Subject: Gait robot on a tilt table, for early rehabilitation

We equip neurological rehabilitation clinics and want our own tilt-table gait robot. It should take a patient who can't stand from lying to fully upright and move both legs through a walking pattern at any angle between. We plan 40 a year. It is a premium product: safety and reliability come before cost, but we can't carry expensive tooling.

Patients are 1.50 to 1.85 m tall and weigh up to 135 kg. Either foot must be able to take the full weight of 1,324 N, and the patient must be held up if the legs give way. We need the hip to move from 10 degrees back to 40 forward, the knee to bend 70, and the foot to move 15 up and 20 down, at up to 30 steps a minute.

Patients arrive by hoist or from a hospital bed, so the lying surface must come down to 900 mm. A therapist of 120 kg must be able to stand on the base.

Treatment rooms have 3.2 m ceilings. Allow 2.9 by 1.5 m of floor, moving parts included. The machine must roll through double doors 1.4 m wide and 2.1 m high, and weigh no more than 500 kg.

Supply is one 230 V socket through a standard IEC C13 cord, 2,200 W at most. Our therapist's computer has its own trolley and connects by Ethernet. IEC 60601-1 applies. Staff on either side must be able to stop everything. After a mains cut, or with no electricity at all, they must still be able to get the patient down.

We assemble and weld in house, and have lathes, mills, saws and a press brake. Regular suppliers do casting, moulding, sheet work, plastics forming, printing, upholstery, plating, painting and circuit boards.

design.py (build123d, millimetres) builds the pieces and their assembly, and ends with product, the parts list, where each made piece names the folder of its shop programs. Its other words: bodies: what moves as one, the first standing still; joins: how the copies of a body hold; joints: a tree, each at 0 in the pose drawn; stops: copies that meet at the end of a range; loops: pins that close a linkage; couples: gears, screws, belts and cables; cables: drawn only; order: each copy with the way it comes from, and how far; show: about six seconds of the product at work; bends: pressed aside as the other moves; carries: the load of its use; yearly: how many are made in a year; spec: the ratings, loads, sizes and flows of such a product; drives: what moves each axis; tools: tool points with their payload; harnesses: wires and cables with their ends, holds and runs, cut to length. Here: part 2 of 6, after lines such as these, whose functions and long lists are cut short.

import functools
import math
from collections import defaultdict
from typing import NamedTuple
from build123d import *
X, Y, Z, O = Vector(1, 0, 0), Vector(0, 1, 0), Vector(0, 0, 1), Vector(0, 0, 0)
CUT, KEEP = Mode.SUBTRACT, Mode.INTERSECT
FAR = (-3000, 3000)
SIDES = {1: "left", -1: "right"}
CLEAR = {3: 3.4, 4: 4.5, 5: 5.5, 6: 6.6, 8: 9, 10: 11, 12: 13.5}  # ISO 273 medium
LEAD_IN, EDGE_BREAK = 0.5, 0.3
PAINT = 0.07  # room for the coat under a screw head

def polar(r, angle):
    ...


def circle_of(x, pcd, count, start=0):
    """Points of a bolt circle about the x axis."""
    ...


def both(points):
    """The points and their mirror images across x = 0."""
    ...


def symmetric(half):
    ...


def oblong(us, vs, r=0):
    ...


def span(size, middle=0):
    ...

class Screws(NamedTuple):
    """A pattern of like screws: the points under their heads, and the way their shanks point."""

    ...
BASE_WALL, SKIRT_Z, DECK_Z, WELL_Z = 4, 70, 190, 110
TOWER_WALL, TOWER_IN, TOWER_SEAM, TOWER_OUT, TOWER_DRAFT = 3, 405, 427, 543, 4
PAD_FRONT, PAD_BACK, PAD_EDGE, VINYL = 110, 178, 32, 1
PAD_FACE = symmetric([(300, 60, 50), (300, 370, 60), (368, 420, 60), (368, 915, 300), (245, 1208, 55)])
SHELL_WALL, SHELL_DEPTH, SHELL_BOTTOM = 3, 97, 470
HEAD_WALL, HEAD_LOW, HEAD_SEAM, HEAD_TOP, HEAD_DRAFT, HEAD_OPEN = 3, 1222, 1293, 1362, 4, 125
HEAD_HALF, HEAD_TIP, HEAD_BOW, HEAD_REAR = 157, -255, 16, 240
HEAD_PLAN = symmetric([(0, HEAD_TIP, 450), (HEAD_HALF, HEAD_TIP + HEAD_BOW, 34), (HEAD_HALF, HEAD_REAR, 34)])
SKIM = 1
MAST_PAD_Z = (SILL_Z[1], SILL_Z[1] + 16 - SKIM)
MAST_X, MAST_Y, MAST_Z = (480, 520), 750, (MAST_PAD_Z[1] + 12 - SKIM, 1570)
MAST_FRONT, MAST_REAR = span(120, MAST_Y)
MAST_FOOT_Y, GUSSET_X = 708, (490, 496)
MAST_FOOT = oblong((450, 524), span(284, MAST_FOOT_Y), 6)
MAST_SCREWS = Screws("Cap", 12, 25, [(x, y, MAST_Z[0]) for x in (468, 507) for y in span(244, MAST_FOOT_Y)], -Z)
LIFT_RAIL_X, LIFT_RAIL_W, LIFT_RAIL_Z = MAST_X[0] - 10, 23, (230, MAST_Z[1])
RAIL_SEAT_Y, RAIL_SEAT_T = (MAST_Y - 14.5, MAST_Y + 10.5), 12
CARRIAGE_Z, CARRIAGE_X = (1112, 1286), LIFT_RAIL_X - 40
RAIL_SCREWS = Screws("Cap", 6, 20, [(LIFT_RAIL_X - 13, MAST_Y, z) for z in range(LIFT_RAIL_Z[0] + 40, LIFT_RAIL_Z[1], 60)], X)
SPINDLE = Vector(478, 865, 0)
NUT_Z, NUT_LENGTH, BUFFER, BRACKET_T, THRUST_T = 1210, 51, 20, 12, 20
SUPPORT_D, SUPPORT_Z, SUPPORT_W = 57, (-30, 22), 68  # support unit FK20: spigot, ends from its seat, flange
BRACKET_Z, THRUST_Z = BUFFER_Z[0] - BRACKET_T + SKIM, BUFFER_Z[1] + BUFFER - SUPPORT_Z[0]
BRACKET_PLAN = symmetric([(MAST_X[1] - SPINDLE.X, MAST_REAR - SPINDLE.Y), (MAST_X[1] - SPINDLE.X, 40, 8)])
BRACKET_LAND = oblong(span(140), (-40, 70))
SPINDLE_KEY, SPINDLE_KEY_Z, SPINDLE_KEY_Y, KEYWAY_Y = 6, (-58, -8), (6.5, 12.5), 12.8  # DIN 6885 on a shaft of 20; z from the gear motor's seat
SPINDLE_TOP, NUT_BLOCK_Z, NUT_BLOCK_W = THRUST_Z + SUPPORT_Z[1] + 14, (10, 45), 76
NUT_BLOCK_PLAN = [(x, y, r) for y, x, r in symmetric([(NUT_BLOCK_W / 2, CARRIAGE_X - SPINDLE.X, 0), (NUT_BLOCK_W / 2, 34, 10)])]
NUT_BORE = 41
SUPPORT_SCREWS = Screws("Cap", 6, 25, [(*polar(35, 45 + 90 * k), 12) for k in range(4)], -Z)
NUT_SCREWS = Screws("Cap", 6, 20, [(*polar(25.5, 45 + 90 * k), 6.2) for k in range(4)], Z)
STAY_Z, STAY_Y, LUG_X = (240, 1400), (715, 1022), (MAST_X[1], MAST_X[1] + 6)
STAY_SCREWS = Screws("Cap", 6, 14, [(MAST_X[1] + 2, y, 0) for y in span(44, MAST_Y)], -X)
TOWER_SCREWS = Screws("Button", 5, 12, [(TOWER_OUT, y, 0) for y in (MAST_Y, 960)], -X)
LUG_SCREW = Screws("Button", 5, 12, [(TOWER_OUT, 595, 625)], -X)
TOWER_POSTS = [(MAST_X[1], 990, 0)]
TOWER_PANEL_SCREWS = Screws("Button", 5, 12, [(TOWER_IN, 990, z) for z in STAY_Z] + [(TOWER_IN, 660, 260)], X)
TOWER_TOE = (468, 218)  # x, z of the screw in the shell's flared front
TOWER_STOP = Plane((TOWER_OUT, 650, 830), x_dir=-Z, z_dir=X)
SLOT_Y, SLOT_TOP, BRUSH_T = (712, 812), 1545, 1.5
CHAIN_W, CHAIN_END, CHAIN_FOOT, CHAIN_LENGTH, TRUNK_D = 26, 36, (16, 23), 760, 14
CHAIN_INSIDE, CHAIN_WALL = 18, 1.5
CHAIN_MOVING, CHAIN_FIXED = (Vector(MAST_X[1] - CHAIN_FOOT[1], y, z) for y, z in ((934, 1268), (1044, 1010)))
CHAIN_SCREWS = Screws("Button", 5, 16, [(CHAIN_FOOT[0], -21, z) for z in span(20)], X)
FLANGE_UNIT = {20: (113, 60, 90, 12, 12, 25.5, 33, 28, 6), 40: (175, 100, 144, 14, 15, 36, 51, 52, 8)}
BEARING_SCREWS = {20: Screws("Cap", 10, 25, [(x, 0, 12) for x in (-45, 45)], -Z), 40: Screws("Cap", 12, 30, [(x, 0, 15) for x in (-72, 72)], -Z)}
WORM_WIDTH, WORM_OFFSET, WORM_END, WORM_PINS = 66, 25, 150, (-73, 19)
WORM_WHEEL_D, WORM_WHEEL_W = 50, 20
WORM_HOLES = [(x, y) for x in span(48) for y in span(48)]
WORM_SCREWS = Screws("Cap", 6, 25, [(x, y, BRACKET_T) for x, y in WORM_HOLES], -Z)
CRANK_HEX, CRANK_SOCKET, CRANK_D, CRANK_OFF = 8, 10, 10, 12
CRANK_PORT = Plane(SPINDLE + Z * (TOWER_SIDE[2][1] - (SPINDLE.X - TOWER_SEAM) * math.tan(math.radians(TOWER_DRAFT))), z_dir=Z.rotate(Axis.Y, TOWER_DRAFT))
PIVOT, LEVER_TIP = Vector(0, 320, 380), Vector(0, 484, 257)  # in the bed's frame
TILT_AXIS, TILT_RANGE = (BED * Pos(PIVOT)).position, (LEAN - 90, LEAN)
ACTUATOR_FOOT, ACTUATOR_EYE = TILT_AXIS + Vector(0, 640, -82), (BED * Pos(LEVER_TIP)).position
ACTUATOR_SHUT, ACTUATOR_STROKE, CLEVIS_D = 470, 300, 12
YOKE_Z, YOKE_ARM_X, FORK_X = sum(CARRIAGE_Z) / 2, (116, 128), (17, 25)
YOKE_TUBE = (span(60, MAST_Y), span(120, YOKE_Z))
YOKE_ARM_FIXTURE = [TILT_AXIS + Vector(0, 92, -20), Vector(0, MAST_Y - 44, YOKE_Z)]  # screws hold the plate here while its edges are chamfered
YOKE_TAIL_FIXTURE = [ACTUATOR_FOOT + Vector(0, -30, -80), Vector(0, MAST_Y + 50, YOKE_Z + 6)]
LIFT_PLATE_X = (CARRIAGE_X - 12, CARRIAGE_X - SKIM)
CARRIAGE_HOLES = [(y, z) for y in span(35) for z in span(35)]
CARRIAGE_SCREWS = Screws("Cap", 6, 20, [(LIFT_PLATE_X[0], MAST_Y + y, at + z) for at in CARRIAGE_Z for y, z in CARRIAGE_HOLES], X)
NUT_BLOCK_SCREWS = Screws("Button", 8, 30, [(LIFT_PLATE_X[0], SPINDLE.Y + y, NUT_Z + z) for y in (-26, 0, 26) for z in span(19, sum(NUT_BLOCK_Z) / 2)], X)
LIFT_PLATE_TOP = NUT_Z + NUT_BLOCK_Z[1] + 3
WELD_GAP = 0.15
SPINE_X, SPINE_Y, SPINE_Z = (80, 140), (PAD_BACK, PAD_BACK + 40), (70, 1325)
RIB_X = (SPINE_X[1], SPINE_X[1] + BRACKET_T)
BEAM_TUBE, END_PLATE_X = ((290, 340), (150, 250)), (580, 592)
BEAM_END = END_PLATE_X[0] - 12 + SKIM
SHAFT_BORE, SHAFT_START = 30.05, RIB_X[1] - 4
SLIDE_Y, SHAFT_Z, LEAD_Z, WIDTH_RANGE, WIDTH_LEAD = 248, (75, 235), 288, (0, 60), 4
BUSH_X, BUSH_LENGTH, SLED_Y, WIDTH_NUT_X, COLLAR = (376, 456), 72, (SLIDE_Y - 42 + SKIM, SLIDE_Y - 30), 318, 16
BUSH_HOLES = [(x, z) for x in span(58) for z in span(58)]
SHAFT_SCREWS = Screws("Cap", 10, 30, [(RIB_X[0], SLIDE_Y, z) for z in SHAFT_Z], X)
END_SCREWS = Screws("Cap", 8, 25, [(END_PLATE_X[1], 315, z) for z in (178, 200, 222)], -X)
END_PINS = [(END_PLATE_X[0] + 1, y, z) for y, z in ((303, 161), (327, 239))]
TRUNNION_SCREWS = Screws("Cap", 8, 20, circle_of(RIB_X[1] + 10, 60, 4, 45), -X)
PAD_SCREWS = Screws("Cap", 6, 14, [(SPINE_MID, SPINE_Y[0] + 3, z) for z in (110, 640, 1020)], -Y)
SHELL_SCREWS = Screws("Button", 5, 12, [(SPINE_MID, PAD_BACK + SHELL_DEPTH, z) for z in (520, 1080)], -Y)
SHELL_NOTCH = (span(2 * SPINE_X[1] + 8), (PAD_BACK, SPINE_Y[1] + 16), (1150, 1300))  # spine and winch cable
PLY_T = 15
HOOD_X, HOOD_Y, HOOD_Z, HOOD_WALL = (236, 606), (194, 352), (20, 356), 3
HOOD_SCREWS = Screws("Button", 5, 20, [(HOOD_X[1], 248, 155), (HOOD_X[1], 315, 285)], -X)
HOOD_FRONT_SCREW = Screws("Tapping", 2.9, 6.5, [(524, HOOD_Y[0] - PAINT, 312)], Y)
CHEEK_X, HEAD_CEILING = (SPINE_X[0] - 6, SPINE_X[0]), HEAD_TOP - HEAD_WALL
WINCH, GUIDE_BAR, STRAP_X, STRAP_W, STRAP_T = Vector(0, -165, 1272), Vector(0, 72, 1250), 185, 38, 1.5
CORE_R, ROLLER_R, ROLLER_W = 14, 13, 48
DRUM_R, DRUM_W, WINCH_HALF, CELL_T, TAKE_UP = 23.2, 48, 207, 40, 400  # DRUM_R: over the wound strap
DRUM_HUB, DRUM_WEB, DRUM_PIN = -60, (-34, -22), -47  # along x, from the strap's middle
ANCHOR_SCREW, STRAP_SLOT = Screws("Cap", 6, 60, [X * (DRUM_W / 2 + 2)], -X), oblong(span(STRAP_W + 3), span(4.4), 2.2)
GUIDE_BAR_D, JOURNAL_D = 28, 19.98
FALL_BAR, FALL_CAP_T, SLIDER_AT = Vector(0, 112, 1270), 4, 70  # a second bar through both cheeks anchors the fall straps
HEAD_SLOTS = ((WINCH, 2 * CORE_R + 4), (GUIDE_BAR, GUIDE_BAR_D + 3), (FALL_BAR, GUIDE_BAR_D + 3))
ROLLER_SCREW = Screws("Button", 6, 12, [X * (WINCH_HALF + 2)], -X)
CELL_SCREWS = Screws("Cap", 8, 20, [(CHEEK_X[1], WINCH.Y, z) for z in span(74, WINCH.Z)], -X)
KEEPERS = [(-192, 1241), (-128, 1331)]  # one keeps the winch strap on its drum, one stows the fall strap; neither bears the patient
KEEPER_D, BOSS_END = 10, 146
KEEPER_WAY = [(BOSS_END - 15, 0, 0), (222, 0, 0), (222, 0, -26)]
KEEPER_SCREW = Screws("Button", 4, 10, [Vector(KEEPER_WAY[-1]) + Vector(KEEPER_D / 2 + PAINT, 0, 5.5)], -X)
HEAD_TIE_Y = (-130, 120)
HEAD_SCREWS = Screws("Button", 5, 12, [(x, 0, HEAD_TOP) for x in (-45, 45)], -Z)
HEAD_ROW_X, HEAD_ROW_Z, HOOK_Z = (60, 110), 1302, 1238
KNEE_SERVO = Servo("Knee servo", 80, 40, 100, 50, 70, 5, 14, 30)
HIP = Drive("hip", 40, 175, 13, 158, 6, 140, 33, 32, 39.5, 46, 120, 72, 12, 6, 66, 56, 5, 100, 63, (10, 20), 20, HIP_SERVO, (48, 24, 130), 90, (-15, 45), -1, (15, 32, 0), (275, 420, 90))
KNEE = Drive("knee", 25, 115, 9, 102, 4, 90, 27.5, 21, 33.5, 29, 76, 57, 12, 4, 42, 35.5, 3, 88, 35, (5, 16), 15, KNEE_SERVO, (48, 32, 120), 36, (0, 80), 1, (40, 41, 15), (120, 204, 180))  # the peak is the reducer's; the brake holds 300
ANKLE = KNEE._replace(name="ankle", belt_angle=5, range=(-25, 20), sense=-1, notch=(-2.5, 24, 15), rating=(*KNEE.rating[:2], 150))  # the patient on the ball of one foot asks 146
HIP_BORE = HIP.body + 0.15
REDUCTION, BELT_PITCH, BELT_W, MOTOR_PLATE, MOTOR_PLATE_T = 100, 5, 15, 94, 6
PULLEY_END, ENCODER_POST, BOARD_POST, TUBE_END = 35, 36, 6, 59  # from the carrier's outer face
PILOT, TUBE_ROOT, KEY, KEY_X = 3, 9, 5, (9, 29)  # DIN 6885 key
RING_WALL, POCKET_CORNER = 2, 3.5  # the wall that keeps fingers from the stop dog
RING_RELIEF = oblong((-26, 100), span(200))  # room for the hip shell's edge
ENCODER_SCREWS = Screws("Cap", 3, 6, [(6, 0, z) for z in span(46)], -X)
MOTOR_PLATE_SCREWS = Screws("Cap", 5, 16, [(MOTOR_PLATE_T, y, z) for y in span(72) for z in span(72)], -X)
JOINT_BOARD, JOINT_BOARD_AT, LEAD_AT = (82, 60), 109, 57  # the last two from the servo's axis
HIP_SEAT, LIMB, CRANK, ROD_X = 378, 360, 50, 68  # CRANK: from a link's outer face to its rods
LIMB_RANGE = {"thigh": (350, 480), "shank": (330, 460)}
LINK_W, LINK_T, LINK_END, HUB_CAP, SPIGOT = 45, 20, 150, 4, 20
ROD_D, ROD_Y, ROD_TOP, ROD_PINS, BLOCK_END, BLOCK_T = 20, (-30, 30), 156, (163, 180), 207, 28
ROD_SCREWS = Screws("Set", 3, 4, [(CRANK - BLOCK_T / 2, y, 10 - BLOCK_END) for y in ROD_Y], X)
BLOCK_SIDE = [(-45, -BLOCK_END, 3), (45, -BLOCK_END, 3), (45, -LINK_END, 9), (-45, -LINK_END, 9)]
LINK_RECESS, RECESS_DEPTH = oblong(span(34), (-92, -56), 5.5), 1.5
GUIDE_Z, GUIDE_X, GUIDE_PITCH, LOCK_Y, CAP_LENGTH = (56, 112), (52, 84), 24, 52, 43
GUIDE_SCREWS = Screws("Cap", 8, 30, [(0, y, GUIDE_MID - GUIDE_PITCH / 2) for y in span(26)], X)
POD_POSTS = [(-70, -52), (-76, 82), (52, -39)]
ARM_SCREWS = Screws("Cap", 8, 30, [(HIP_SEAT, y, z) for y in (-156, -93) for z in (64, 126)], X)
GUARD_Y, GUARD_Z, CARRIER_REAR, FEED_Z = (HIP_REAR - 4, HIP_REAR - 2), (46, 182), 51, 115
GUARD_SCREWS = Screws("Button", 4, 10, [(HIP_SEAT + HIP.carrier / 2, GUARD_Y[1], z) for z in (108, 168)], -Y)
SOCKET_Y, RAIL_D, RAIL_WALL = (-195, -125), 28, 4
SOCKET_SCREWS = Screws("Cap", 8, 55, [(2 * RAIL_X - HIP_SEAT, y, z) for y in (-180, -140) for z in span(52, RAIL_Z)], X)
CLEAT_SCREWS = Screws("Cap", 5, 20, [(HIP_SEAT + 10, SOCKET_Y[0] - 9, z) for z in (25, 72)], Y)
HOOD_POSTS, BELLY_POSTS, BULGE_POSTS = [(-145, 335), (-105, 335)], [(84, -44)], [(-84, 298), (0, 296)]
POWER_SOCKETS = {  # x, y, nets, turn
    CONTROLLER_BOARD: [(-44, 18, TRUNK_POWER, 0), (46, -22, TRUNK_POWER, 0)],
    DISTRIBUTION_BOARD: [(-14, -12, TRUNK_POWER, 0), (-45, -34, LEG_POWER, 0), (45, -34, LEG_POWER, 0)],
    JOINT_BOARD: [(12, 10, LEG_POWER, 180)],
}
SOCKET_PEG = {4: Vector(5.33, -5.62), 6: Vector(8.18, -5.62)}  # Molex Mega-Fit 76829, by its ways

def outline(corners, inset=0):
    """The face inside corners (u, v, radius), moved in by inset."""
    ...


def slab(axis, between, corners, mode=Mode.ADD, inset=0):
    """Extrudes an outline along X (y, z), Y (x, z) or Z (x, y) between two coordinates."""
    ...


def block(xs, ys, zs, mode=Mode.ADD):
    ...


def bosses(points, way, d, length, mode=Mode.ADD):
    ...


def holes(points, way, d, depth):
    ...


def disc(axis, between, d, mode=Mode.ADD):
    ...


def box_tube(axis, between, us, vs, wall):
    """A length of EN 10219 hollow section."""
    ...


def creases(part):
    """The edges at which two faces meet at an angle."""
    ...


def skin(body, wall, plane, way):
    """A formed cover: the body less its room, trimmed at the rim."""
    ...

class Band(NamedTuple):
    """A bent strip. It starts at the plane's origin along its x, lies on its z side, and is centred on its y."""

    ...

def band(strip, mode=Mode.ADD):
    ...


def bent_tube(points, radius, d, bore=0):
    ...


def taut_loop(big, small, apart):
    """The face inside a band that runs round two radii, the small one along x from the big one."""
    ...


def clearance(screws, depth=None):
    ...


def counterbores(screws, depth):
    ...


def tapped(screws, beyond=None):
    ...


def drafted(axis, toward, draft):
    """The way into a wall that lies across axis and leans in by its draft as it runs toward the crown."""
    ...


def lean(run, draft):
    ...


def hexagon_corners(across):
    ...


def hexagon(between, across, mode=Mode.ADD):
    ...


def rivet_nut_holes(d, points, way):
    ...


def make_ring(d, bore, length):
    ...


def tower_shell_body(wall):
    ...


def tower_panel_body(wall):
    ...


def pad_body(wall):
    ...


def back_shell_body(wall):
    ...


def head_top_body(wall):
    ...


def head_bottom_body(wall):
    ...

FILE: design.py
def make_rail_seat():
    """Seat, reference edge and holes are machined on the welded mast, square to its foot."""
    with BuildPart() as seat:
        block((MAST_X[0] - RAIL_SEAT_T, MAST_X[0]), RAIL_SEAT_Y, LIFT_RAIL_Z)
        block((0, LIFT_RAIL_X), span(LIFT_RAIL_W, MAST_Y), FAR, CUT)
        tapped(RAIL_SCREWS)
    return seat.part


def make_mast_foot():
    with BuildPart() as foot:
        slab(Z, (MAST_PAD_Z[1], MAST_Z[0]), MAST_FOOT)
        slab(Z, FAR, oblong(MAST_X, (MAST_FRONT, MAST_REAR), 14), CUT, 7)  # vents and drains the mast
        clearance(MAST_SCREWS)
    return foot.part


def make_mast_gusset():
    with BuildPart() as gusset:
        slab(X, GUSSET_X, [(MAST_FRONT - y, MAST_Z[0] + z) for y, z in ((0, 10), (10, 0), (118, 0), (118, 10), (10, 130), (0, 130))])
        holes(TOWER_PANEL_SCREWS.points[-1:], X, TOWER_PANEL_SCREWS.d, 100)
    return gusset.part


def make_thrust_gusset():
    """Laps the mast's outer wall and the edge of the thrust bracket."""
    with BuildPart() as gusset:
        slab(X, LUG_X, [(MAST_REAR + y, THRUST_Z - z, 4) for y, z in ((-45, 6), (-45, 120), (0, 120), (88, 26), (88, 6))])
    return gusset.part


def make_mast_lug():
    """Carries the standoff for the front of the tower shell."""
    _, y, z = LUG_SCREW.points[0]
    with BuildPart() as lug:
        slab(X, LUG_X, oblong((y - 12, MAST_FRONT + 35), span(24, z), 4))
        holes(LUG_SCREW.points, -X, LUG_SCREW.d, 30)
    return lug.part


def make_spindle_bracket():
    """The ball screw's journal centres the gear motor; the wide holes let it go there before it is screwed tight."""
    with BuildPart() as bracket:
        slab(Z, (-SKIM, BRACKET_T - SKIM), BRACKET_PLAN)
        slab(Z, (-SKIM, 0), BRACKET_LAND, CUT)
        slab(Z, FAR, oblong(span(32), (-16, 70), 16), CUT)
        holes([(x, y, 0) for x, y in WORM_HOLES], Z, 7, BRACKET_T)
    return bracket.part


def make_thrust_bracket():
    with BuildPart() as bracket:
        slab(Z, (SKIM - THRUST_T, SKIM), BRACKET_PLAN)
        slab(Z, (0, SKIM), BRACKET_LAND, CUT)
        disc(Z, FAR, SUPPORT_D, CUT)
        block(span(26), (0, 70), FAR, CUT)  # the screw comes in from the rear
        tapped(SUPPORT_SCREWS, 10)
    return bracket.part


def make_screw_support():
    with BuildPart() as housing:
        slab(Z, (0, SUPPORT_Z[1]), oblong(span(SUPPORT_W), span(SUPPORT_W), 8))
        disc(Z, (SUPPORT_Z[0], 0), SUPPORT_D - 0.02)
        chamfer(housing.edges().sort_by(Axis.Z)[0], LEAD_IN)
        disc(Z, FAR, 30.1, CUT)
        counterbores(SUPPORT_SCREWS, 10)
    return housing.part


def make_chain_stay():
    with BuildPart() as stay:
        slab(X, LUG_X, oblong((STAY_Y[0], CHAIN_FIXED.Y + 4), span(40), 4))
        clearance(STAY_SCREWS.moved(X * 4))
        holes(CHAIN_SCREWS.moved(Y * CHAIN_FIXED.Y).points, X, CHAIN_SCREWS.d, 600)
    return stay.part


def make_chain_end():
    """An end bracket with its strain relief."""
    with BuildPart() as end:
        slab(Z, span(CHAIN_END), oblong((-CHAIN_W / 2, CHAIN_FOOT[1]), span(CHAIN_W), 2))
        slab(Z, span(CHAIN_END), oblong(CHAIN_FOOT, (-28, 0), 2))
        disc(Z, FAR, TRUNK_D, CUT)
        clearance(CHAIN_SCREWS)
    return end.part


def chain_bend():
    """Centre and radius."""
    r = (CHAIN_FIXED.Y - CHAIN_MOVING.Y) / 2
    return (CHAIN_FIXED + CHAIN_MOVING - Z * (CHAIN_END + CHAIN_LENGTH - math.pi * r)) / 2, r


def make_energy_chain():
    """Its links are drawn as one."""
    (centre, r), start = chain_bend(), CHAIN_MOVING - Z * (CHAIN_END / 2)
    with BuildPart() as chain:
        for w, mode in ((CHAIN_INSIDE + 2 * CHAIN_WALL, Mode.ADD), (CHAIN_INSIDE, CUT)):
            band(Band(Plane(start - Y * (w / 2), x_dir=-Z, z_dir=Y), w, w, (start.Z - centre.Z, (180, r - w / 2), CHAIN_FIXED.Z - CHAIN_END / 2 - centre.Z)), mode)
    return chain.part


def make_cover_stay():
    with BuildPart() as stay:
        box_tube(Y, STAY_Y, (MAST_X[1], TOWER_OUT - TOWER_WALL), span(40), 2)
        counterbores(STAY_SCREWS, 20)
        rivet_nut_holes(5, TOWER_SCREWS.moved(X * -TOWER_WALL).points, -X)
        rivet_nut_holes(5, TOWER_POSTS, X)
    return stay.part


def rail_section(play):
    return [(LIFT_RAIL_X - x, MAST_Y + y) for y, x in symmetric([(11.5 + play, 0), (11.5 + play, 8), (8.3 + play, 11), (8.3 + play, 14), (11.5 + play, 17), (11.5 + play, 22 + play)])]


def make_lift_rail():
    with BuildPart() as rail:
        slab(Z, LIFT_RAIL_Z, rail_section(0))
        counterbores(RAIL_SCREWS, 10)
    return rail.part


def make_lift_carriage():
    with BuildPart() as carriage:
        block((CARRIAGE_X, LIFT_RAIL_X - 5.5), span(48, MAST_Y), span(58))
        block((CARRIAGE_X + 1, LIFT_RAIL_X - 5.5), span(46, MAST_Y), span(84))
        slab(Z, FAR, rail_section(0.05), CUT)
        holes([(CARRIAGE_X, MAST_Y + y, z) for y, z in CARRIAGE_HOLES], X, 6, 10)
    return carriage.part


def make_carriage_shim():
    """Ground on assembly to the gap that is left between yoke and carriage."""
    with BuildPart() as shim:
        slab(X, (LIFT_PLATE_X[1], CARRIAGE_X), oblong(span(48, MAST_Y), span(56), 3))
        holes([(0, MAST_Y + y, z) for y, z in CARRIAGE_HOLES], X, 7, 500)
    return shim.part


def make_nut_block_shim():
    """Ground on assembly to the gap that is left when the ball screw hangs plumb from its support."""
    with BuildPart() as shim:
        slab(X, (LIFT_PLATE_X[1], CARRIAGE_X), oblong(span(NUT_BLOCK_W, SPINDLE.Y), [NUT_Z + z for z in NUT_BLOCK_Z], 3))
        clearance(NUT_BLOCK_SCREWS)
    return shim.part


def make_spindle_key():
    with BuildPart() as key:
        slab(Y, SPINDLE_KEY_Y, oblong(span(SPINDLE_KEY), [BRACKET_Z + z for z in SPINDLE_KEY_Z], SPINDLE_KEY / 2))
    return key.part


def make_ball_screw():
    with BuildPart() as screw:
        disc(Z, (BRACKET_Z - 80, SPINDLE_TOP), 19.98)
        disc(Z, (BRACKET_Z + 27, THRUST_Z + SUPPORT_Z[0]), 25)
        add(make_spindle_key(), mode=CUT)
        hexagon((SPINDLE_TOP - CRANK_SOCKET, SPINDLE_TOP), CRANK_HEX + 0.1, CUT)
    return screw.part


def make_ball_nut():
    with BuildPart() as nut:
        disc(Z, (0, 10), 64)
        disc(Z, (10, NUT_LENGTH), 40)
        disc(Z, FAR, 25.1, CUT)
        counterbores(NUT_SCREWS, 10)
    return nut.part


def make_nut_block():
    with BuildPart() as holder:
        slab(Z, NUT_BLOCK_Z, NUT_BLOCK_PLAN)
        disc(Z, FAR, NUT_BORE, CUT)
        tapped(NUT_SCREWS)
        tapped(NUT_BLOCK_SCREWS.moved(-SPINDLE - Z * NUT_Z), 5)
    return holder.part


def make_lock_nut():
    with BuildPart() as nut:
        hexagon((0, 10), 30)
        disc(Z, FAR, 20, CUT)
    return nut.part


def make_bearing_housing(bore):
    length, width, pitch, hole, flange, high, _, ring, _ = FLANGE_UNIT[bore]
    ear = (length - pitch) / 2
    slope = math.asin((width / 2 - ear) / (pitch / 2))
    tip, waist = pitch / 2 + ear / math.sin(slope), width / 2 / math.cos(slope)
    with BuildPart() as housing:
        slab(Z, (0, flange), [(tip, 0, ear), (0, waist, width / 2), (-tip, 0, ear), (0, -waist, width / 2)])
        disc(Z, (flange, high), width - 2)
        disc(Z, FAR, ring + 0.1, CUT)
        holes([(x, 0, 0) for x in span(pitch)], Z, hole, flange)
    return housing.part


def make_bearing_ring(bore):
    *_, high, ring, grub = FLANGE_UNIT[bore]
    with BuildPart() as inner:
        disc(Z, (2, high), ring)
        disc(Z, FAR, bore, CUT)
        holes([(0, 0, high - 0.65 * grub)], Y, grub, ring)
    return inner.part


def make_worm_case():
    with BuildPart() as case:
        slab(Z, (-WORM_WIDTH, 0), oblong((-32, 42), (-36, 56), 9))
        slab(X, (42, WORM_END), oblong(span(56, WORM_OFFSET), span(56, -WORM_WIDTH / 2), 8))
        disc(Z, FAR, 30.1, CUT)
        disc(Z, span(WORM_WHEEL_W + 0.1, -WORM_WIDTH / 2), WORM_WHEEL_D + 1, CUT)
        for z, way in ((0, -Z), (-WORM_WIDTH, Z)):
            holes([(x, y, z) for x, y in WORM_HOLES], way, 6, 15)
    return case.part


def make_worm_shaft():
    with BuildPart() as shaft:
        disc(Z, (-80, 26), 30)
        disc(Z, span(WORM_WHEEL_W, -WORM_WIDTH / 2), WORM_WHEEL_D)
        disc(Z, FAR, 20, CUT)
        block(span(SPINDLE_KEY + 0.04), (0, KEYWAY_Y), FAR, CUT)
        holes([(-15, 0, z) for z in WORM_PINS], X, 6, 30)
    return shaft.part


@functools.cache
def toe_screw():
    x, z = TOWER_TOE
    point, normal = tower_shell_body(0).find_intersection_points(Axis((x, 0, z), Y))[0]
    return Screws("Tapping", 4.2, 13, [point + normal * (3 * PAINT)], -normal)


@functools.cache
def make_left_tower_cleat():
    (x, z), y = TOWER_TOE, round(toe_screw().points[0].Y)
    with BuildPart() as cleat:
        block(span(40, x), (y - 20, y + 26), (DECK_Z, z + 8))
        add(tower_shell_body(TOWER_WALL), mode=KEEP)
        holes(toe_screw().points, toe_screw().way, 3.4, 17)
    return cleat.part


@functools.cache
def make_left_tower_shell():
    with BuildPart() as shell:
        skin(tower_shell_body, TOWER_WALL, Plane.YZ.offset(TOWER_SEAM), 1)
        split(bisect_by=Plane.XY.offset(DECK_Z + 1))
        for z in STAY_Z:
            holes(TOWER_SCREWS.moved(Z * z).points, -X, 7, TOWER_WALL)
        holes(LUG_SCREW.points, -X, 7, TOWER_WALL)
        clearance(toe_screw())
        holes([TOWER_STOP.origin], -X, 22.3, TOWER_WALL)  # IEC 60947-5-1
        port_hole(CRANK_PORT)
    return shell.part


@functools.cache
def make_left_tower_panel():
    with BuildPart() as panel:
        skin(tower_panel_body, TOWER_WALL, Plane.YZ.offset(TOWER_SEAM - 0.6), -1)
        split(bisect_by=Plane.XY.offset(DECK_Z + 1))
        slab(X, FAR, oblong(SLOT_Y, (0, SLOT_TOP), 20), CUT)
        holes(TOWER_PANEL_SCREWS.points, X, 7, TOWER_WALL)
    return panel.part


def make_slot_brush(edge):
    """One of two strips that meet in the slot; its bristles part round the yoke and the trunk."""
    back = SLOT_Y[edge] + 20 * (2 * edge - 1)
    (front, _), (low, high) = YOKE_TUBE
    with BuildPart() as brush:
        block((TOWER_IN + TOWER_WALL, TOWER_IN + TOWER_WALL + BRUSH_T), (back, MAST_Y + edge - 0.5), (DECK_Z + 2, SLOT_TOP + 5))
        slab(X, FAR, [(front - 2, low - 2), (MAST_Y, low - 25), (SLOT_Y[1] - 28, low - 2), (SLOT_Y[1], high), (SLOT_Y[1], high + 36), (MAST_Y, high + 50), (front - 2, high + 2)], CUT)
    return brush.part


# ---------------------------------------------------------------- Lift yoke and tilt drive


def make_yoke_tube():
    with BuildPart() as tube:
        box_tube(X, span(2 * LIFT_PLATE_X[0]), *YOKE_TUBE, 3)
        holes([(0, MAST_Y, YOKE_TUBE[1][0])], Z, 7, 5)  # vent for welding
    return tube.part


def chain_posts():
    return [(LIFT_PLATE_X[1], CHAIN_MOVING.Y - y, CHAIN_MOVING.Z + z) for _, y, z in CHAIN_SCREWS.points]


def make_lift_plate():
    low, high = CARRIAGE_Z[0] - 32, CARRIAGE_Z[1] + 32
    (_, y, lower), (_, _, upper) = chain_posts()
    with BuildPart() as plate:
        slab(X, LIFT_PLATE_X, [(712, low, 8), (786, low, 20), (y + 13, lower - 30, 20), (y + 13, upper + 12, 8), (y - 13, upper + 12, 8), (y - 40, LIFT_PLATE_TOP, 15), (786, LIFT_PLATE_TOP, 6), (786, high, 8), (712, high, 8)])
        slab(X, FAR, [(800, 1122, 10), (890, 1200, 10), (800, 1200, 10)], CUT)
        holes(chain_posts(), -X, 5, 12)
        clearance(CARRIAGE_SCREWS)
        clearance(NUT_BLOCK_SCREWS)
    return plate.part


def make_yoke_arm():
    y, z = TILT_AXIS.Y, TILT_AXIS.Z
    (front, rear), (low, high) = YOKE_TUBE
    with BuildPart() as arm:
        slab(X, YOKE_ARM_X, [(y - 90, z - 18, 12), (y - 25, z - 50, 40), (y + 60, z - 62, 40), (front - 10, low - 14, 30), (rear + 14, low - 14, 14), (rear + 14, high + 10, 30), (y + 110, z + 22, 60), (y, z + 60, 50), (y - 90, z + 18, 12)])
        slab(X, FAR, oblong(*YOKE_TUBE, 6), CUT, -WELD_GAP)
        slab(X, FAR, [(y + 100, z - 48, 12), (front - 28, low + 55, 16), (front - 28, high + 36, 16), (y + 122, z - 28, 12)], CUT)
        holes([TILT_AXIS], X, 56, 200)
        holes(YOKE_ARM_FIXTURE, X, CLEAR[5], 200)
        holes([TILT_AXIS + Y * x for x, _, _ in BEARING_SCREWS[40].points], X, 12, 200)
    return arm.part


def make_yoke_tail():
    y, z = ACTUATOR_FOOT.Y, ACTUATOR_FOOT.Z
    (front, rear), (low, high) = YOKE_TUBE
    with BuildPart() as tail:
        slab(X, FORK_X, [(rear, low + 4), (y + 38, z - 85, 40), (y + 30, z + 18, 16), (y - 17, z + 18, 16), (y - 12, z - 44, 10), (rear, high - 4)])
        slab(X, FAR, [(rear + 40, low + 50, 14), (y - 90, z - 104, 7), (y - 90, z - 87, 7), (rear + 40, high - 22, 14)], CUT)
        holes([ACTUATOR_FOOT], X, CLEVIS_D + 0.3, 30)
        holes(YOKE_TAIL_FIXTURE, X, CLEAR[5], 30)
    return tail.part


def make_actuator_housing():
    with BuildPart() as housing:
        slab(Y, span(32), oblong(span(32), (-16, 40), 15))
        slab(Z, (24, 69), oblong((-90, 28), span(66), 26))
        disc(Z, (69, ACTUATOR_SHUT - 40), 48)
        bosses([(-57, 0, 69)], Z, 62, 125)
        bosses([(-57, 0, 24)], -Z, 22, 8)  # socket of the hand crank, open to the rear
        slab(Z, (16, 28), [(x - 57, y) for x, y in hexagon_corners(CRANK_HEX + 0.1)], CUT)
        disc(Z, (72, ACTUATOR_SHUT), 30.1, CUT)
        disc(Y, FAR, CLEVIS_D + 0.2, CUT)
    return housing.part


def make_actuator_rod():
    with BuildPart() as rod:
        disc(Z, (72 - ACTUATOR_SHUT, 15), 30)
        disc(Y, FAR, CLEVIS_D + 0.2, CUT)
    return rod.part


def make_clevis_pin():
    with BuildPart() as pin:
        disc(Z, (-FORK_X[1] - 4, -FORK_X[1]), 18)
        disc(Z, (-FORK_X[1], FORK_X[1] + 0.4), CLEVIS_D)
        disc(Z, (0, FORK_X[1] + 5), 9)
        disc(Z, (FORK_X[1] + 1.55, FORK_X[1] + 5), CLEVIS_D)
    return pin.part


def make_e_clip():
    with BuildPart() as clip:
        disc(Z, (0, 1.1), 18.5)
        disc(Z, FAR, 9, CUT)
        block((0, 10), span(7.6), FAR, CUT)
    return clip.part


# ---------------------------------------------------------------- Back frame and width slides


def make_spine_tube():
    with BuildPart() as spine:
        box_tube(Z, SPINE_Z, SPINE_X, SPINE_Y, 3)
        counterbores(PAD_SCREWS, 40)
        rivet_nut_holes(5, [(x, SPINE_Y[1], z) for x, _, z in SHELL_SCREWS.points], -Y)
    return spine.part


def make_spine_rung():
    with BuildPart() as rung:
        box_tube(X, span(2 * SPINE_X[0]), SPINE_Y, span(60), 3)
        holes([(0, SPINE_Y[1], 0)], -Y, 7, 4)  # vent for welding
    return rung.part


def make_beam_tube():
    with BuildPart() as beam:
        box_tube(X, span(2 * BEAM_END), *BEAM_TUBE, 3)
    return beam.part


def make_beam_cap():
    with BuildPart() as cap:
        slab(X, (BEAM_END, END_PLATE_X[0]), oblong(*BEAM_TUBE, 2), inset=-4)
        tapped(END_SCREWS)
        holes([Vector(p) - X * 20 for p in END_PINS], X, 10, 40)
    return cap.part


@functools.cache
def make_left_beam_rib():
    """The shafts' seats are bored on the welded frame, parallel to the trunnions."""
    with BuildPart() as rib:
        slab(X, RIB_X, [(186, 45, 8), (285, 45, 20), (356, 135, 20), (372, 428, 45), (186, 428, 8)])
        slab(X, FAR, oblong(*BEAM_TUBE, 6), CUT, -WELD_GAP)
        slab(X, FAR, oblong((226, 268), (110, 200), 15), CUT)
        slab(X, FAR, oblong((224, 270), (336, 406), 15), CUT)
        slab(X, FAR, oblong((296, 340), (272, 326), 15), CUT)
        holes([PIVOT], X, 40, 200)
        tapped(TRUNNION_SCREWS.moved(PIVOT))
        clearance(SHAFT_SCREWS)
        holes([(SHAFT_START, SLIDE_Y, z) for z in SHAFT_Z], X, SHAFT_BORE, BRACKET_T)
        holes([(0, SLIDE_Y, LEAD_Z)], X, 32, 200)
        holes([(0, SLIDE_Y + y, LEAD_Z + z) for y, z in WORM_HOLES], X, CLEAR[6], 200)
    return rib.part


def make_tilt_lever():
    (front, rear), (low, high) = BEAM_TUBE
    with BuildPart() as lever:
        slab(X, FORK_X, [(front - 12, low - 12, 12), (rear + 12, low - 12, 20), (LEVER_TIP.Y + 18, LEVER_TIP.Z - 12, 16), (LEVER_TIP.Y + 18, LEVER_TIP.Z + 18, 16), (front - 12, high + 14, 12)])
        slab(X, FAR, oblong(*BEAM_TUBE, 6), CUT, -WELD_GAP)
        holes([LEVER_TIP], X, CLEVIS_D + 0.3, 30)
    return lever.part


def make_trunnion():
    with BuildPart() as trunnion:
        disc(X, (60, RIB_X[1]), 39.98)
        disc(X, (RIB_X[1], RIB_X[1] + 10), 78)
        chamfer(trunnion.edges().sort_by(Axis.X)[0], 1)
        disc(X, FAR, 24, CUT)
        clearance(TRUNNION_SCREWS)
    return trunnion.part


def make_width_shaft():
    with BuildPart() as shaft:
        disc(X, (SHAFT_START, END_PLATE_X[1]), 30)
        holes([X * SHAFT_START], X, 10, 28)
    return shaft.part


def make_shaft_collar():
    with BuildPart() as collar:
        disc(X, span(COLLAR), 45)
        disc(X, FAR, 30.04, CUT)
        holes([O], -Y, 8, 30)
    return collar.part

def make_slide_block():
    with BuildPart() as bush:
        slab(X, span(BUSH_LENGTH), [(y, z) for z, y in symmetric([(39, -30), (39, 19), (22, 19), (15, 29.5)])])
        disc(X, FAR, 30.1, CUT)
        holes([(x, -30, z) for x, z in BUSH_HOLES], Y, 8, 18)
    return bush.part


def make_width_screw(side):
    """Runs from the gear motor's hollow shaft to the end plate."""
    pin, end = RIB_X[1] - WORM_PINS[side < 0], END_PLATE_X[1] + 4
    with BuildPart() as screw:
        disc(X, (pin - side * 30, side * end), 19.96)
        slab(X, (side * (end - CRANK_SOCKET), side * end), hexagon_corners(CRANK_HEX + 0.1), CUT)
        holes([(pin, 0, -15)], Z, 6, 30)
    return screw.part


def make_width_nut():
    with BuildPart() as nut:
        block(span(38), (-30, 18), span(36))
        disc(X, FAR, 20.05, CUT)
        holes([(x, -30, 0) for x in span(20)], Y, 6, 14)
    return nut.part


def make_end_plate():
    with BuildPart() as plate:
        slab(X, END_PLATE_X, [(220, 45, 15), (280, 45, 20), (344, 140, 20), (344, 315, 15), (220, 315, 15)])
        holes([(END_PLATE_X[0], SLIDE_Y, z) for z in SHAFT_Z], X, SHAFT_BORE, 12)
        holes([(END_PLATE_X[0], SLIDE_Y, LEAD_Z)], X, 26, 12)
        clearance(END_SCREWS)
        holes([Vector(p) - X * 20 for p in END_PINS], X, 10, 40)
        tapped(HOOD_SCREWS, 10)
    return plate.part


@functools.cache
def make_left_beam_hood():
    with BuildPart() as hood:
        slab(X, HOOD_X, oblong(HOOD_Y, HOOD_Z, 9))
        fillet(hood.edges().group_by(Axis.X)[-1], 4)
        slab(X, (0, HOOD_X[1] - HOOD_WALL), oblong(HOOD_Y, HOOD_Z, 9), CUT, HOOD_WALL)
        front = (HOOD_Y[0] - 1, HOOD_Y[0] + HOOD_WALL + 1)
        slab(Y, front, [(0, 31), (560, 31, 20), (582, 48, 20), (582, 200, 20), (552, 230), (0, 230)], CUT)  # way of the hip arm
        block((480, 620), (HOOD_Y[0], SLIDE_Y), (230, 306), CUT)  # window on shaft and screw
        holes([(HOOD_X[1], SLIDE_Y, LEAD_Z)], -X, 2 * CRANK_D, HOOD_WALL)  # way of the hand crank
        bosses(HOOD_SCREWS.moved(-X).points, -X, 14, HOOD_X[1] - END_PLATE_X[1] - 1)
        clearance(HOOD_SCREWS)
        holes(HOOD_FRONT_SCREW.points, Y, 2.3, 10)
    return hood.part


# ---------------------------------------------------------------- Back pad


def make_pad_board():
    with BuildPart() as board:
        slab(Y, (PAD_BACK - PLY_T, PAD_BACK), PAD_FACE, inset=VINYL)
        holes(both(PAD_SCREWS.points), -Y, 8.5, 60)
    return board.part


def make_pad_foam():
    with BuildPart() as foam:
        add(pad_body(VINYL))
        split(bisect_by=Plane.XZ.offset(PLY_T - PAD_BACK))
    return foam.part


def make_pad_cover():
    with BuildPart() as cover:
        skin(pad_body, VINYL, Plane.XZ.offset(-PAD_BACK), 1)
    return cover.part


def make_pad_button():
    with BuildPart() as button:
        disc(Z, (0, 4), 28)
        fillet(button.edges().sort_by(Axis.Z)[-1], 3)
        disc(Z, (1, 4), 9, CUT)
    return button.part


def make_back_shell():
    with BuildPart() as shell:
        skin(back_shell_body, SHELL_WALL, Plane.XZ.offset(-PAD_BACK - 0.5), -1)
        split(bisect_by=Plane.XY.offset(SHELL_BOTTOM))
        block(*SHELL_NOTCH, CUT)
        holes(both(SHELL_SCREWS.points), -Y, 7, SHELL_WALL)
    return shell.part


# ---------------------------------------------------------------- Head unit


def head_row():
    """The screws along the seam, each square to the bowed and drafted front."""
    into = Vector(-HEAD_BOW, HEAD_HALF).normalized()
    points = [Vector(x, HEAD_TIP + HEAD_BOW * x / HEAD_HALF, HEAD_ROW_Z) + into * lean(HEAD_ROW_Z - HEAD_SEAM, HEAD_DRAFT) for x in HEAD_ROW_X]
    way = drafted(into, Z, HEAD_DRAFT)
    return [Screws("Tapping", 4.2, 13, [Vector(s * p.X, p.Y, p.Z) for p in points], Vector(s * way.X, way.Y, way.Z)) for s in SIDES]


def make_head_cheek():
    with BuildPart() as cheek:
        slab(X, CHEEK_X, [(-228, 1254, 8), (-190, 1227, 20), (SPINE_Y[1] - 6, 1227, 4), (SPINE_Y[1] - 6, 1322, 4), (150, HEAD_CEILING - 2, 20), (-165, HEAD_CEILING - 2, 20), (-228, 1295, 20)])
        slab(X, FAR, oblong((-60, 45), (1258, 1328), 20), CUT)
        holes([WINCH], X, 24, 90)
        holes([GUIDE_BAR, FALL_BAR], X, GUIDE_BAR_D + 2 * WELD_GAP, 90)
        holes([WINCH + Y * x for x, _, _ in BEARING_SCREWS[20].points], X, CLEAR[10], 90)
        clearance(CELL_SCREWS)
    return cheek.part


def make_head_tie():
    with BuildPart() as tie:
        block(span(2 * CHEEK_X[0]), span(30), (HEAD_CEILING - 8, HEAD_CEILING))
        tapped(HEAD_SCREWS)
    return tie.part


def make_guide_bar():
    with BuildPart() as bar:
        disc(X, span(2 * WINCH_HALF), JOURNAL_D)  # left bare of the coat
        chamfer(bar.edges().filter_by(GeomType.CIRCLE), LEAD_IN)
        disc(X, span(2 * (WINCH_HALF - ROLLER_W - 1)), GUIDE_BAR_D)
        for side in SIDES:
            holes([X * (side * WINCH_HALF)], X * -side, ROLLER_SCREW.d, 18)
    return bar.part


def make_load_cell():
    """In the gear motor's frame."""
    with BuildPart() as cell:
        slab(Z, (0, CELL_T), oblong(span(68), span(88), 8))
        disc(Z, FAR, 34, CUT)
        counterbores(WORM_SCREWS, CELL_T)
        holes([(0, y, CELL_T) for y in span(74)], -Z, 8, 18)
    return cell.part


def make_winch_shaft():
    with BuildPart() as shaft:
        disc(X, span(2 * (STRAP_X + DRUM_WEB[0] - 1)), 20)
        holes([(x, -15, 0) for x in (*span(2 * (STRAP_X + DRUM_PIN)), CHEEK_X[0] - CELL_T + WORM_PINS[0])], Y, 6, 30)
    return shaft.part


def make_winch_drum():
    """The strap's sewn eye goes through the slot into the core, and the anchor screw through the eye."""
    with BuildPart() as drum:
        disc(X, (DRUM_HUB, DRUM_W / 2), 2 * CORE_R)
        for side in SIDES:
            disc(X, (side * (DRUM_W / 2 - 2), side * DRUM_W / 2), 56)
        disc(X, (DRUM_HUB, DRUM_WEB[0]), 20.05, CUT)
        disc(X, DRUM_WEB, ANCHOR_SCREW.d, CUT)
        disc(X, (DRUM_WEB[1], DRUM_W), 11, CUT)
        slab(Z, (0, CORE_R), STRAP_SLOT, CUT)
        holes([(DRUM_PIN, -15, 0)], Y, 6, 30)
    return drum.part


def make_strap_coil():
    """Six turns, of which more than two stay on the drum, and the sewn eye."""
    start = Plane((0, STRAP_T / 2, CORE_R + STRAP_T), x_dir=-Y, z_dir=-Z)
    with BuildPart() as coil:
        band(Band(start, STRAP_W, STRAP_T, (STRAP_T / 2, *((180, CORE_R + k * (STRAP_T + 0.02) / 2) for k in range(12)))))
        block(span(STRAP_W), span(STRAP_T), (0, CORE_R))
        disc(X, span(STRAP_W), ANCHOR_SCREW.d + 2 * STRAP_T)
        disc(X, FAR, ANCHOR_SCREW.d, CUT)
    return coil.part


def make_strap_eye():
    """Sewn round the bar of the hook."""
    with BuildPart() as eye:
        for out, mode in ((STRAP_T, Mode.ADD), (0, CUT)):
            slab(X, span(26), oblong(span(9), (-9, 0), 3), mode, -out)
    return eye.part


def winch_strap():
    """From the drum's top round its front, back over the guide roller, and down to the hook."""
    to = GUIDE_BAR - WINCH
    apart = DRUM_R + STRAP_T + ROLLER_R
    rise = math.degrees(math.atan2(to.Z, to.Y) + math.asin(apart / to.length))
    start = Plane(WINCH + Z * (DRUM_R + STRAP_T), x_dir=-Y, z_dir=-Z)
    return Band(start, STRAP_W, STRAP_T, ((180 + rise, DRUM_R), math.sqrt(to.length**2 - apart**2), (-90 - rise, ROLLER_R), GUIDE_BAR.Z - HOOK_Z))


def fall_strap_line():
    """On the fall bar, with y toward the keeper that stows the strap; and the distance to it."""
    to = Vector(0, *KEEPERS[1]) - FALL_BAR
    return Pos(FALL_BAR + X * STRAP_X) * Rot(math.degrees(math.atan2(to.Z, to.Y)), 0, 0), to.length


def make_safety_strap():
    """A sewn sling that is captive on the fall bar, drawn shortened and stowed. In use it is let out and the harness is clipped into it."""
    with BuildPart() as strap:
        with BuildSketch(Plane.YZ):
            for out, mode in ((STRAP_T, Mode.ADD), (0, CUT)):
                add(taut_loop(JOURNAL_D / 2 + out, KEEPER_D / 2 + out, fall_strap_line()[1]), mode=mode)
        extrude(amount=STRAP_W / 2, both=True)
    return strap.part


def slider_seat():
    """Amid the sling's lower run."""
    line, apart = fall_strap_line()
    return line * Rot(-math.degrees(math.asin((JOURNAL_D - KEEPER_D) / 2 / apart)), 0, 0) * Pos(0, SLIDER_AT, (JOURNAL_D + STRAP_T) / 2)


def make_strap_slider():
    """The strap's doubled length is drawn as one layer."""
    with BuildPart() as slider:
        slab(Z, span(6), oblong(span(STRAP_W + 8), span(26), 3))
        for y in span(11):
            block(span(STRAP_W), span(6, y), FAR, CUT)
        block(span(STRAP_W), FAR, span(STRAP_T), CUT)
    return slider.part


def make_fall_bar_cap():
    with BuildPart() as cap:
        disc(Z, (0, FALL_CAP_T), 36)
        chamfer(cap.edges().sort_by(Axis.Z)[-1], 1.5)
        disc(Z, FAR, CLEAR[ROLLER_SCREW.d], CUT)
    return cap.part


def make_band(strip):
    with BuildPart() as piece:
        band(strip)
    return piece.part


def make_keeper_boss():
    with BuildPart() as boss:
        disc(X, (CHEEK_X[1], BOSS_END), 16)
        holes([X * BOSS_END], -X, KEEPER_D, 24)
    return boss.part


def make_strap_keeper():
    with BuildPart() as keeper:
        bent_tube(KEEPER_WAY, 15, KEEPER_D)
        tapped(KEEPER_SCREW)
    return keeper.part


def make_harness_hook():
    """Drawn closed, without its gate."""
    with BuildPart() as hook:
        shape = [(-22, 0, 10), (-39, -46, 20), (39, -46, 20), (22, 0, 10)]
        slab(Y, span(9), shape)
        slab(Y, FAR, shape, CUT, 9)
        fillet(creases(hook.part), 3)
    return hook.part


def make_head_top_cover():
    with BuildPart() as cover:
        skin(head_top_body, HEAD_WALL, Plane.XY.offset(HEAD_SEAM + 0.3), 1)
        for screws in (*head_row(), *(HEAD_SCREWS.moved(Y * y) for y in HEAD_TIE_Y)):
            clearance(screws)
        holes([(-200, *KEEPERS[1])], X, KEEPER_D + 1.5, 400)
    return cover.part


def make_head_bottom_cover():
    with BuildPart() as cover:
        skin(head_bottom_body, HEAD_WALL, Plane.XY.offset(HEAD_SEAM - 0.3), -1)
        split(bisect_by=Plane.XZ.offset(-HEAD_OPEN))
        for shaft, width in HEAD_SLOTS:
            block(FAR, span(width, shaft.Y), (shaft.Z - width / 2, HEAD_SEAM), CUT)
        holes([(-200, *KEEPERS[0])], X, KEEPER_D + 1.5, 400)
    return cover.part


def make_head_lip():
    with BuildPart() as lip:
        for body, zs in ((head_top_body, (HEAD_SEAM, HEAD_ROW_Z + 8)), (head_bottom_body, (HEAD_SEAM - 16, HEAD_SEAM))):
            add(body(HEAD_WALL) & Solid.make_box(240, 40, zs[1] - zs[0], Plane((-120, HEAD_TIP - 5, zs[0]))))
        slab(Z, FAR, HEAD_PLAN, CUT, 14)
        for screws in head_row():
            holes(screws.points, screws.way, 3.4, 20)
    return lip.part


# ---------------------------------------------------------------- Leg drives, in the joint's frame


def pitch_radius(teeth):
    return teeth * BELT_PITCH / math.tau


def centres(j):
    """The distance between the pulleys at which the belt is taut."""
    big, small = (pitch_radius(n) for n in j.teeth[:2])
    free = j.teeth[2] * BELT_PITCH - math.pi * (big + small)
    return (free + math.sqrt(free**2 - 8 * (big - small) ** 2)) / 4


def servo_seat(j):
    """On the carrier's outer face, with y along the belt."""
    return Rot(j.belt_angle, 0, 0) * Pos(j.carrier, centres(j), 0)


def by_servo(j, points):
    return [(servo_seat(j) * Pos(Vector(p))).position for p in points]


def along_belt(j, corners):
    return [(p.Y, p.Z, c[2]) for p, c in zip(by_servo(j, [(0, *c[:2]) for c in corners]), corners)]


def board_holes(size):
    return [(x, y, 0) for x in span(size[0] - 10) for y in span(size[1] - 10)]


def ring_screws(j, turned=True):
    """In the joint's frame, or else in the stop ring's."""
    length = 35 if j is HIP else 25
    return Screws("Cap", j.screw, length, circle_of(j.screw + 6 - length, j.pcd, 12, j.notch[2] + j.sense * j.notch[0] * turned), X)


def sensor_screws(j):
    length = 30 if j is HIP else 16
    return Screws("Cap", j.out_screw, length, circle_of(j.out_screw + 2.5 - length - j.face, j.out_pcd, j.out_count), X)


def hub_screws(j):
    """From the link's outer face."""
    thick, length = (15, 16) if j is ANKLE else (LINK_T + HUB_CAP, 30 if j is HIP else 25)
    return Screws("Cap", j.out_screw, length, circle_of(j.out_screw + 0.5 - thick, j.out_pcd, j.out_count, 180 / j.out_count), X)


def pulley_screws(j):
    return Screws("Cap", j.in_screw, 16, circle_of(j.end + 15 - j.in_screw, j.in_pcd, 6), -X)


def servo_screws(servo):
    return Screws("Cap", servo.thread, 12, circle_of(MOTOR_PLATE_T, servo.pcd, 4, 45), -X)


def encoder_posts(j):
    return [(0, y, -79 if j is HIP else -68) for y in span(22)]


def make_reducer_housing(j):
    with BuildPart() as housing:
        disc(X, (1 - j.face, j.depth), j.body - 0.02)
        chamfer(housing.edges().filter_by(GeomType.CIRCLE), 0.8)
        disc(X, (-j.flange, 0), j.od)
        disc(X, (-j.face, -2), j.out_d + 0.2, CUT)
        disc(X, FAR, j.bore + 6.2, CUT)
        clearance(ring_screws(j, False))
    return housing.part


def make_reducer_output(j):
    with BuildPart() as output:
        disc(X, (-j.face, -2.1), j.out_d)
        disc(X, FAR, j.bore + 7, CUT)
        disc(X, (-j.face, PILOT + 0.5 - j.face), j.bore + 11, CUT)
        tapped(sensor_screws(j), 1)
    return output.part


def make_reducer_input(j):
    with BuildPart() as shaft:
        disc(X, (PILOT + 1 - j.face, j.end), j.bore + 6)
        disc(X, (j.depth + 0.2, j.end), j.in_d)
        disc(X, FAR, j.bore, CUT)
        tapped(pulley_screws(j), 1)
    return shaft.part


def make_torque_flange(j):
    """Its pilot centres the stop dog and sits in the reducer's output; its neck holds the cable tube."""
    with BuildPart() as sensor:
        disc(X, (-j.link, -j.face - j.dog[0]), j.sensor_d)
        disc(X, (-j.link, PILOT - j.face), j.bore + 10.98)
        disc(X, (-j.link - (15 if j is ANKLE else LINK_T + HUB_CAP), -j.link), SPIGOT - 0.03)
        chamfer([sensor.edges().sort_by(Axis.X)[end] for end in (0, -1)], LEAD_IN)
        disc(X, (-j.face, 25 - j.face), 18)
        disc(X, (-j.face - TUBE_ROOT, 30), 12.03, CUT)
        counterbores(sensor_screws(j), j.link)
        tapped(hub_screws(j).moved(X * -j.link), 2)
    return sensor.part


def make_stop_dog(j):
    """Clamped on the reducer's output; the flanks of its lug land flat on the stop ring."""
    thick, wide = j.dog
    with BuildPart() as dog:
        slab(X, (-j.face - thick, -j.face), oblong((RING_WALL + 1 - j.od / 2, 0), span(wide), 3))
        disc(X, (-j.face - thick, -j.face), j.body - 5)
        fillet([e for e in creases(dog.part) if abs((e % 0).X) > 0.9], 2)
        disc(X, FAR, j.bore + 11, CUT)
        clearance(sensor_screws(j))
    return dog.part


def stop_notch(j):
    half = j.notch[1]
    apex = j.dog[1] / 2 / math.sin(math.radians(half))
    return [(apex, 0), *((apex - u, v) for u, v in (polar(j.od, -half), polar(j.od, half)))]


def stop_pocket(j):
    """The dog's room between the two stops, in y and z."""
    r = j.od / 2 - RING_WALL
    with BuildSketch(mode=Mode.PRIVATE) as pocket:
        Circle(r)
        add(outline(stop_notch(j)), mode=KEEP)
        fillet([v for v in pocket.vertices() if abs(v.Y) > 1], POCKET_CORNER)
    return pocket.sketch.face()


def stop_faces(j):
    """Along x: the top of the stop ring, and the two ends of its pocket. At the hip the shell covers the pocket; elsewhere the ring's own lid does."""
    dog = -j.face - j.dog[0]
    return (dog, dog, 1 - j.face) if j is HIP else (dog - 7, dog - 1, -j.flange)


def split_ring_screws(j):
    """In the stop ring's frame: the screws that hold ring and reducer, and the short ones under its lid that hold only the reducer."""
    screws, pocket = ring_screws(j, False), stop_pocket(j)
    hidden = [p for p in screws.points if j is not HIP and pocket.is_inside(p[1:])]
    return screws._replace(points=[p for p in screws.points if p not in hidden]), screws._replace(length=20, points=[(-j.flange, y, z) for _, y, z in hidden])


def make_stop_ring(j):
    top, start, end = stop_faces(j)
    pocket, (screws, _) = Plane.YZ.offset(start) * stop_pocket(j), split_ring_screws(j)
    with BuildPart() as ring:
        disc(X, (top, -j.flange), j.od)
        disc(X, FAR, j.body + 0.5, CUT)
        extrude(pocket, amount=end - start, dir=X, mode=CUT)
        if j is HIP:
            slab(X, (FAR[0], screws.points[0][0]), RING_RELIEF, CUT)
        counterbores(screws, 30)
    return ring.part


def make_carrier(j):
    nose = along_belt(j, [(-47, -47, 20), (47, -47, 10), (47, 47, 10), (-47, 47, 20)])
    with BuildPart() as carrier:
        if j is HIP:
            to = X * -HIP_SEAT
            slab(X, (0, j.carrier), [(-87, -87, 87), (50, -87, 80), (96, -48, 12), (88, 48, 80), (CARRIER_REAR, 90, 40), (CARRIER_REAR, 308, 15), (-60, 308, 15), (-72, 347, 10), (-158, 347, 10), (SOCKET_Y[0], 285, 10), (SOCKET_Y[0], 8, 8), (-87, 8, 8)])
            slab(X, FAR, oblong((-172, -66), (148, 190), 15), CUT)
            clearance(ARM_SCREWS.moved(to))
            tapped(SOCKET_SCREWS.moved(to))
            tapped(CLEAT_SCREWS.moved(to))
            holes([Vector(p) + to for p in guard_posts()], -Y, GUARD_SCREWS.d, 11)
            holes([(0, *p) for p in HOOD_POSTS + BELLY_POSTS + BULGE_POSTS], X, 5, j.carrier)
        else:
            waist = along_belt(j, [(-118, -36, 20), (-66, -36, 20)]) if j is KNEE else []
            slab(X, (0, j.carrier), [(36, 112, 8), (-36, 112, 20), (-92, 88, 8), (-48, 52, 12), (-68, 0, 50), (-66, -36, 12), (-88, -60, 8), (-25, -78, 20), (30, -78, 30), (70, -36, 20), *waist, *nose, *along_belt(j, [(-66, 36, 20), (-108, 36, 10)])])
            clearance(GUIDE_SCREWS)
            clearance(GUIDE_SCREWS.moved(Z * GUIDE_PITCH))
            holes([(0, *p) for p in POD_POSTS], X, 4, j.carrier)
        disc(X, FAR, HIP_BORE if j is HIP else j.body, CUT)
        holes(by_servo(j, [O]), -X, 83, j.carrier)
        slab(X, FAR, along_belt(j, oblong((-132, -48), span(32), 10)), CUT)  # way of the servo's lead
        tapped(ring_screws(j), 20)
        holes(by_servo(j, MOTOR_PLATE_SCREWS.points), -X, 5, 30)
        holes(encoder_posts(j) + by_servo(j, [(-j.carrier, x - JOINT_BOARD_AT, y) for x, y, _ in board_holes(JOINT_BOARD)]), X, 3, j.carrier)
    return carrier.part


def make_motor_plate(servo):
    with BuildPart() as plate:
        slab(X, (0, MOTOR_PLATE_T), oblong(span(MOTOR_PLATE), span(MOTOR_PLATE), 10))
        disc(X, FAR, servo.pilot + 0.4, CUT)
        clearance(servo_screws(servo))
        for _, y, z in MOTOR_PLATE_SCREWS.points:  # slots to tension the belt
            slab(X, FAR, oblong(span(9, y), span(5.6, z), 2.8), CUT)
    return plate.part


def make_servo(servo):
    with BuildPart() as case:
        slab(X, (-servo.length, 0), oblong(span(servo.frame), span(servo.frame), servo.corner))
        slab(X, (-96, -52), oblong((-LEAD_AT - 8, 0), span(30), 5))  # its drive
        disc(X, (0, 3), servo.pilot)
        disc(X, (-30, 3), servo.shaft + 0.1, CUT)
        tapped(servo_screws(servo), 4)
    return case.part


def make_servo_shaft(servo):
    with BuildPart() as shaft:
        disc(X, (-29.9, servo.reach), servo.shaft)
        add(make_servo_key(), mode=CUT)
    return shaft.part


def make_servo_key():
    with BuildPart() as key:
        slab(Y, (KNEE_SERVO.shaft / 2 - 3, KNEE_SERVO.shaft / 2 + 2), oblong(KEY_X, span(KEY), KEY / 2))
    return key.part


def toothed(between, teeth):
    """An HTD 5M rim with a groove on -y; straight flanks."""
    tip, corners = pitch_radius(teeth) - 0.57, []
    for k in range(teeth):
        for r, across in ((tip, -1.75), (tip - 2.16, -1.1), (tip - 2.16, 1.1), (tip, 1.75)):
            corners.append(polar(r, 180 + 360 * k / teeth + math.degrees(across / r)))
    slab(X, between, corners)


def make_reducer_pulley(j):
    with BuildPart() as pulley:
        toothed((j.end, j.carrier + PULLEY_END), j.teeth[0])
        disc(X, (j.end - PILOT, j.end), j.bore - 0.02)
        chamfer(pulley.edges().sort_by(Axis.X)[0], LEAD_IN)
        disc(X, FAR, 16, CUT)
        counterbores(pulley_screws(j), 10)
    return pulley.part


def make_servo_pulley(j):
    rim = 2 * pitch_radius(j.teeth[1]) + 4
    with BuildPart() as pulley:
        disc(X, (8, 17.5), j.servo.shaft + 14)
        disc(X, (17.5, 19), rim)
        toothed((19, 36), j.teeth[1])
        disc(X, (36, 37.5), rim)
        disc(X, FAR, j.servo.shaft + 0.02, CUT)
        block(FAR, (0, j.servo.shaft / 2 + 2.3), span(KEY + 0.02), CUT)
        holes([X * 13], Y, 4, 30)
    return pulley.part


def make_belt(j):
    """Along y from the reducer's axis; its teeth are left off."""
    big, small = (pitch_radius(n) for n in j.teeth[:2])
    with BuildPart() as belt:
        with BuildSketch(Plane.YZ.offset(PULLEY_END - 0.2)):
            for out, mode in ((1.17, Mode.ADD), (-0.57, CUT)):
                add(taut_loop(big + out, small + out, centres(j)), mode=mode)
        extrude(amount=-BELT_W)
    return belt.part


def make_cable_tube(j):
    return make_ring(12, 9, TUBE_ROOT + j.face + j.carrier + TUBE_END)


def make_encoder_bracket(j):
    with BuildPart() as bracket:
        slab(X, (0, 3), oblong(span(34), (encoder_posts(j)[0][2] - 6, 29), 4))
        disc(X, FAR, 18, CUT)
        holes(encoder_posts(j), X, CLEAR[3], 3)
        tapped(ENCODER_SCREWS)
    return bracket.part


def make_encoder():
    """It rides on its hub; a leaf spring keeps it from turning."""
    with BuildPart() as case:
        disc(X, (4, 16), 32)
        slab(X, (5.7, 6), oblong(span(10), span(54), 4))
        bosses(ENCODER_SCREWS.points, -X, 6, 3)
        disc(X, FAR, 16.1, CUT)
        clearance(ENCODER_SCREWS)
    return case.part


def make_encoder_hub():
    with BuildPart() as hub:
        disc(X, (3, 16.1), 16)
        disc(X, (16.1, 21), 20)
        disc(X, FAR, 12.02, CUT)
        holes([X * 18.5], -Z, 3, 12)
    return hub.part


def make_board(size):
    with BuildPart() as board:
        slab(Z, (0, 1.6), oblong(span(size[0]), span(size[1])))
        holes(board_holes(size), Z, 3.2, 2)
        for x, y, nets, turn in POWER_SOCKETS[size]:
            holes([Vector(x, y) + SOCKET_PEG[len(nets)].rotate(Axis.Z, turn)], Z, 1.8, 2)
    return board.part


# ---------------------------------------------------------------- Links and length slides


def make_link(j):
    """Hub, crank and the block for the rods in one piece; x = 0 is the face on the torque flange."""
    inner, outer = CRANK - BLOCK_T / 2, CRANK + LINK_T / 2
    with BuildPart() as link:
        slab(Y, span(LINK_W), [(-LINK_T, 0), (-LINK_T, -108, 31), (inner, -138, 11), (inner, -LINK_END), (outer, -LINK_END), (outer, -126, 26), (0, -96, 11), (0, 0)])
        disc(X, (-LINK_T, 0), j.sensor_d)
        fillet([e for e in link.edges().filter_by(Axis.X) if -j.sensor_d / 2 < e.center().Z < -LINK_W / 2], 12)
        disc(X, (-LINK_T - HUB_CAP, -LINK_T), j.out_pcd + 16)
        slab(X, span(BLOCK_T, CRANK), BLOCK_SIDE)
        slab(X, (-LINK_T, RECESS_DEPTH - LINK_T), LINK_RECESS, CUT)
        disc(X, FAR, SPIGOT, CUT)
        counterbores(hub_screws(j), 10)
        holes([(CRANK, y, -BLOCK_END) for y in ROD_Y], Z, ROD_D, BLOCK_END - ROD_TOP + 2)
        holes([(inner, y, -z) for y in ROD_Y for z in ROD_PINS], X, 4, BLOCK_T)
        tapped(ROD_SCREWS)
    return link.part


def rod_length(limb):
    return LIMB_RANGE[limb][1] - GUIDE_Z[0] - ROD_TOP


def make_rod(limb):
    with BuildPart() as rod:
        disc(Z, (-rod_length(limb), 0), ROD_D - 0.04)
        chamfer(rod.edges().filter_by(GeomType.CIRCLE), LEAD_IN)
        holes([(-15, 0, ROD_TOP - z) for z in ROD_PINS], X, 4, 30)
        holes([Z * -rod_length(limb)], Z, 8, 20)
    return rod.part


def sleeve_length(limb):
    return LIMB_RANGE[limb][0] - GUIDE_Z[1] - BLOCK_END
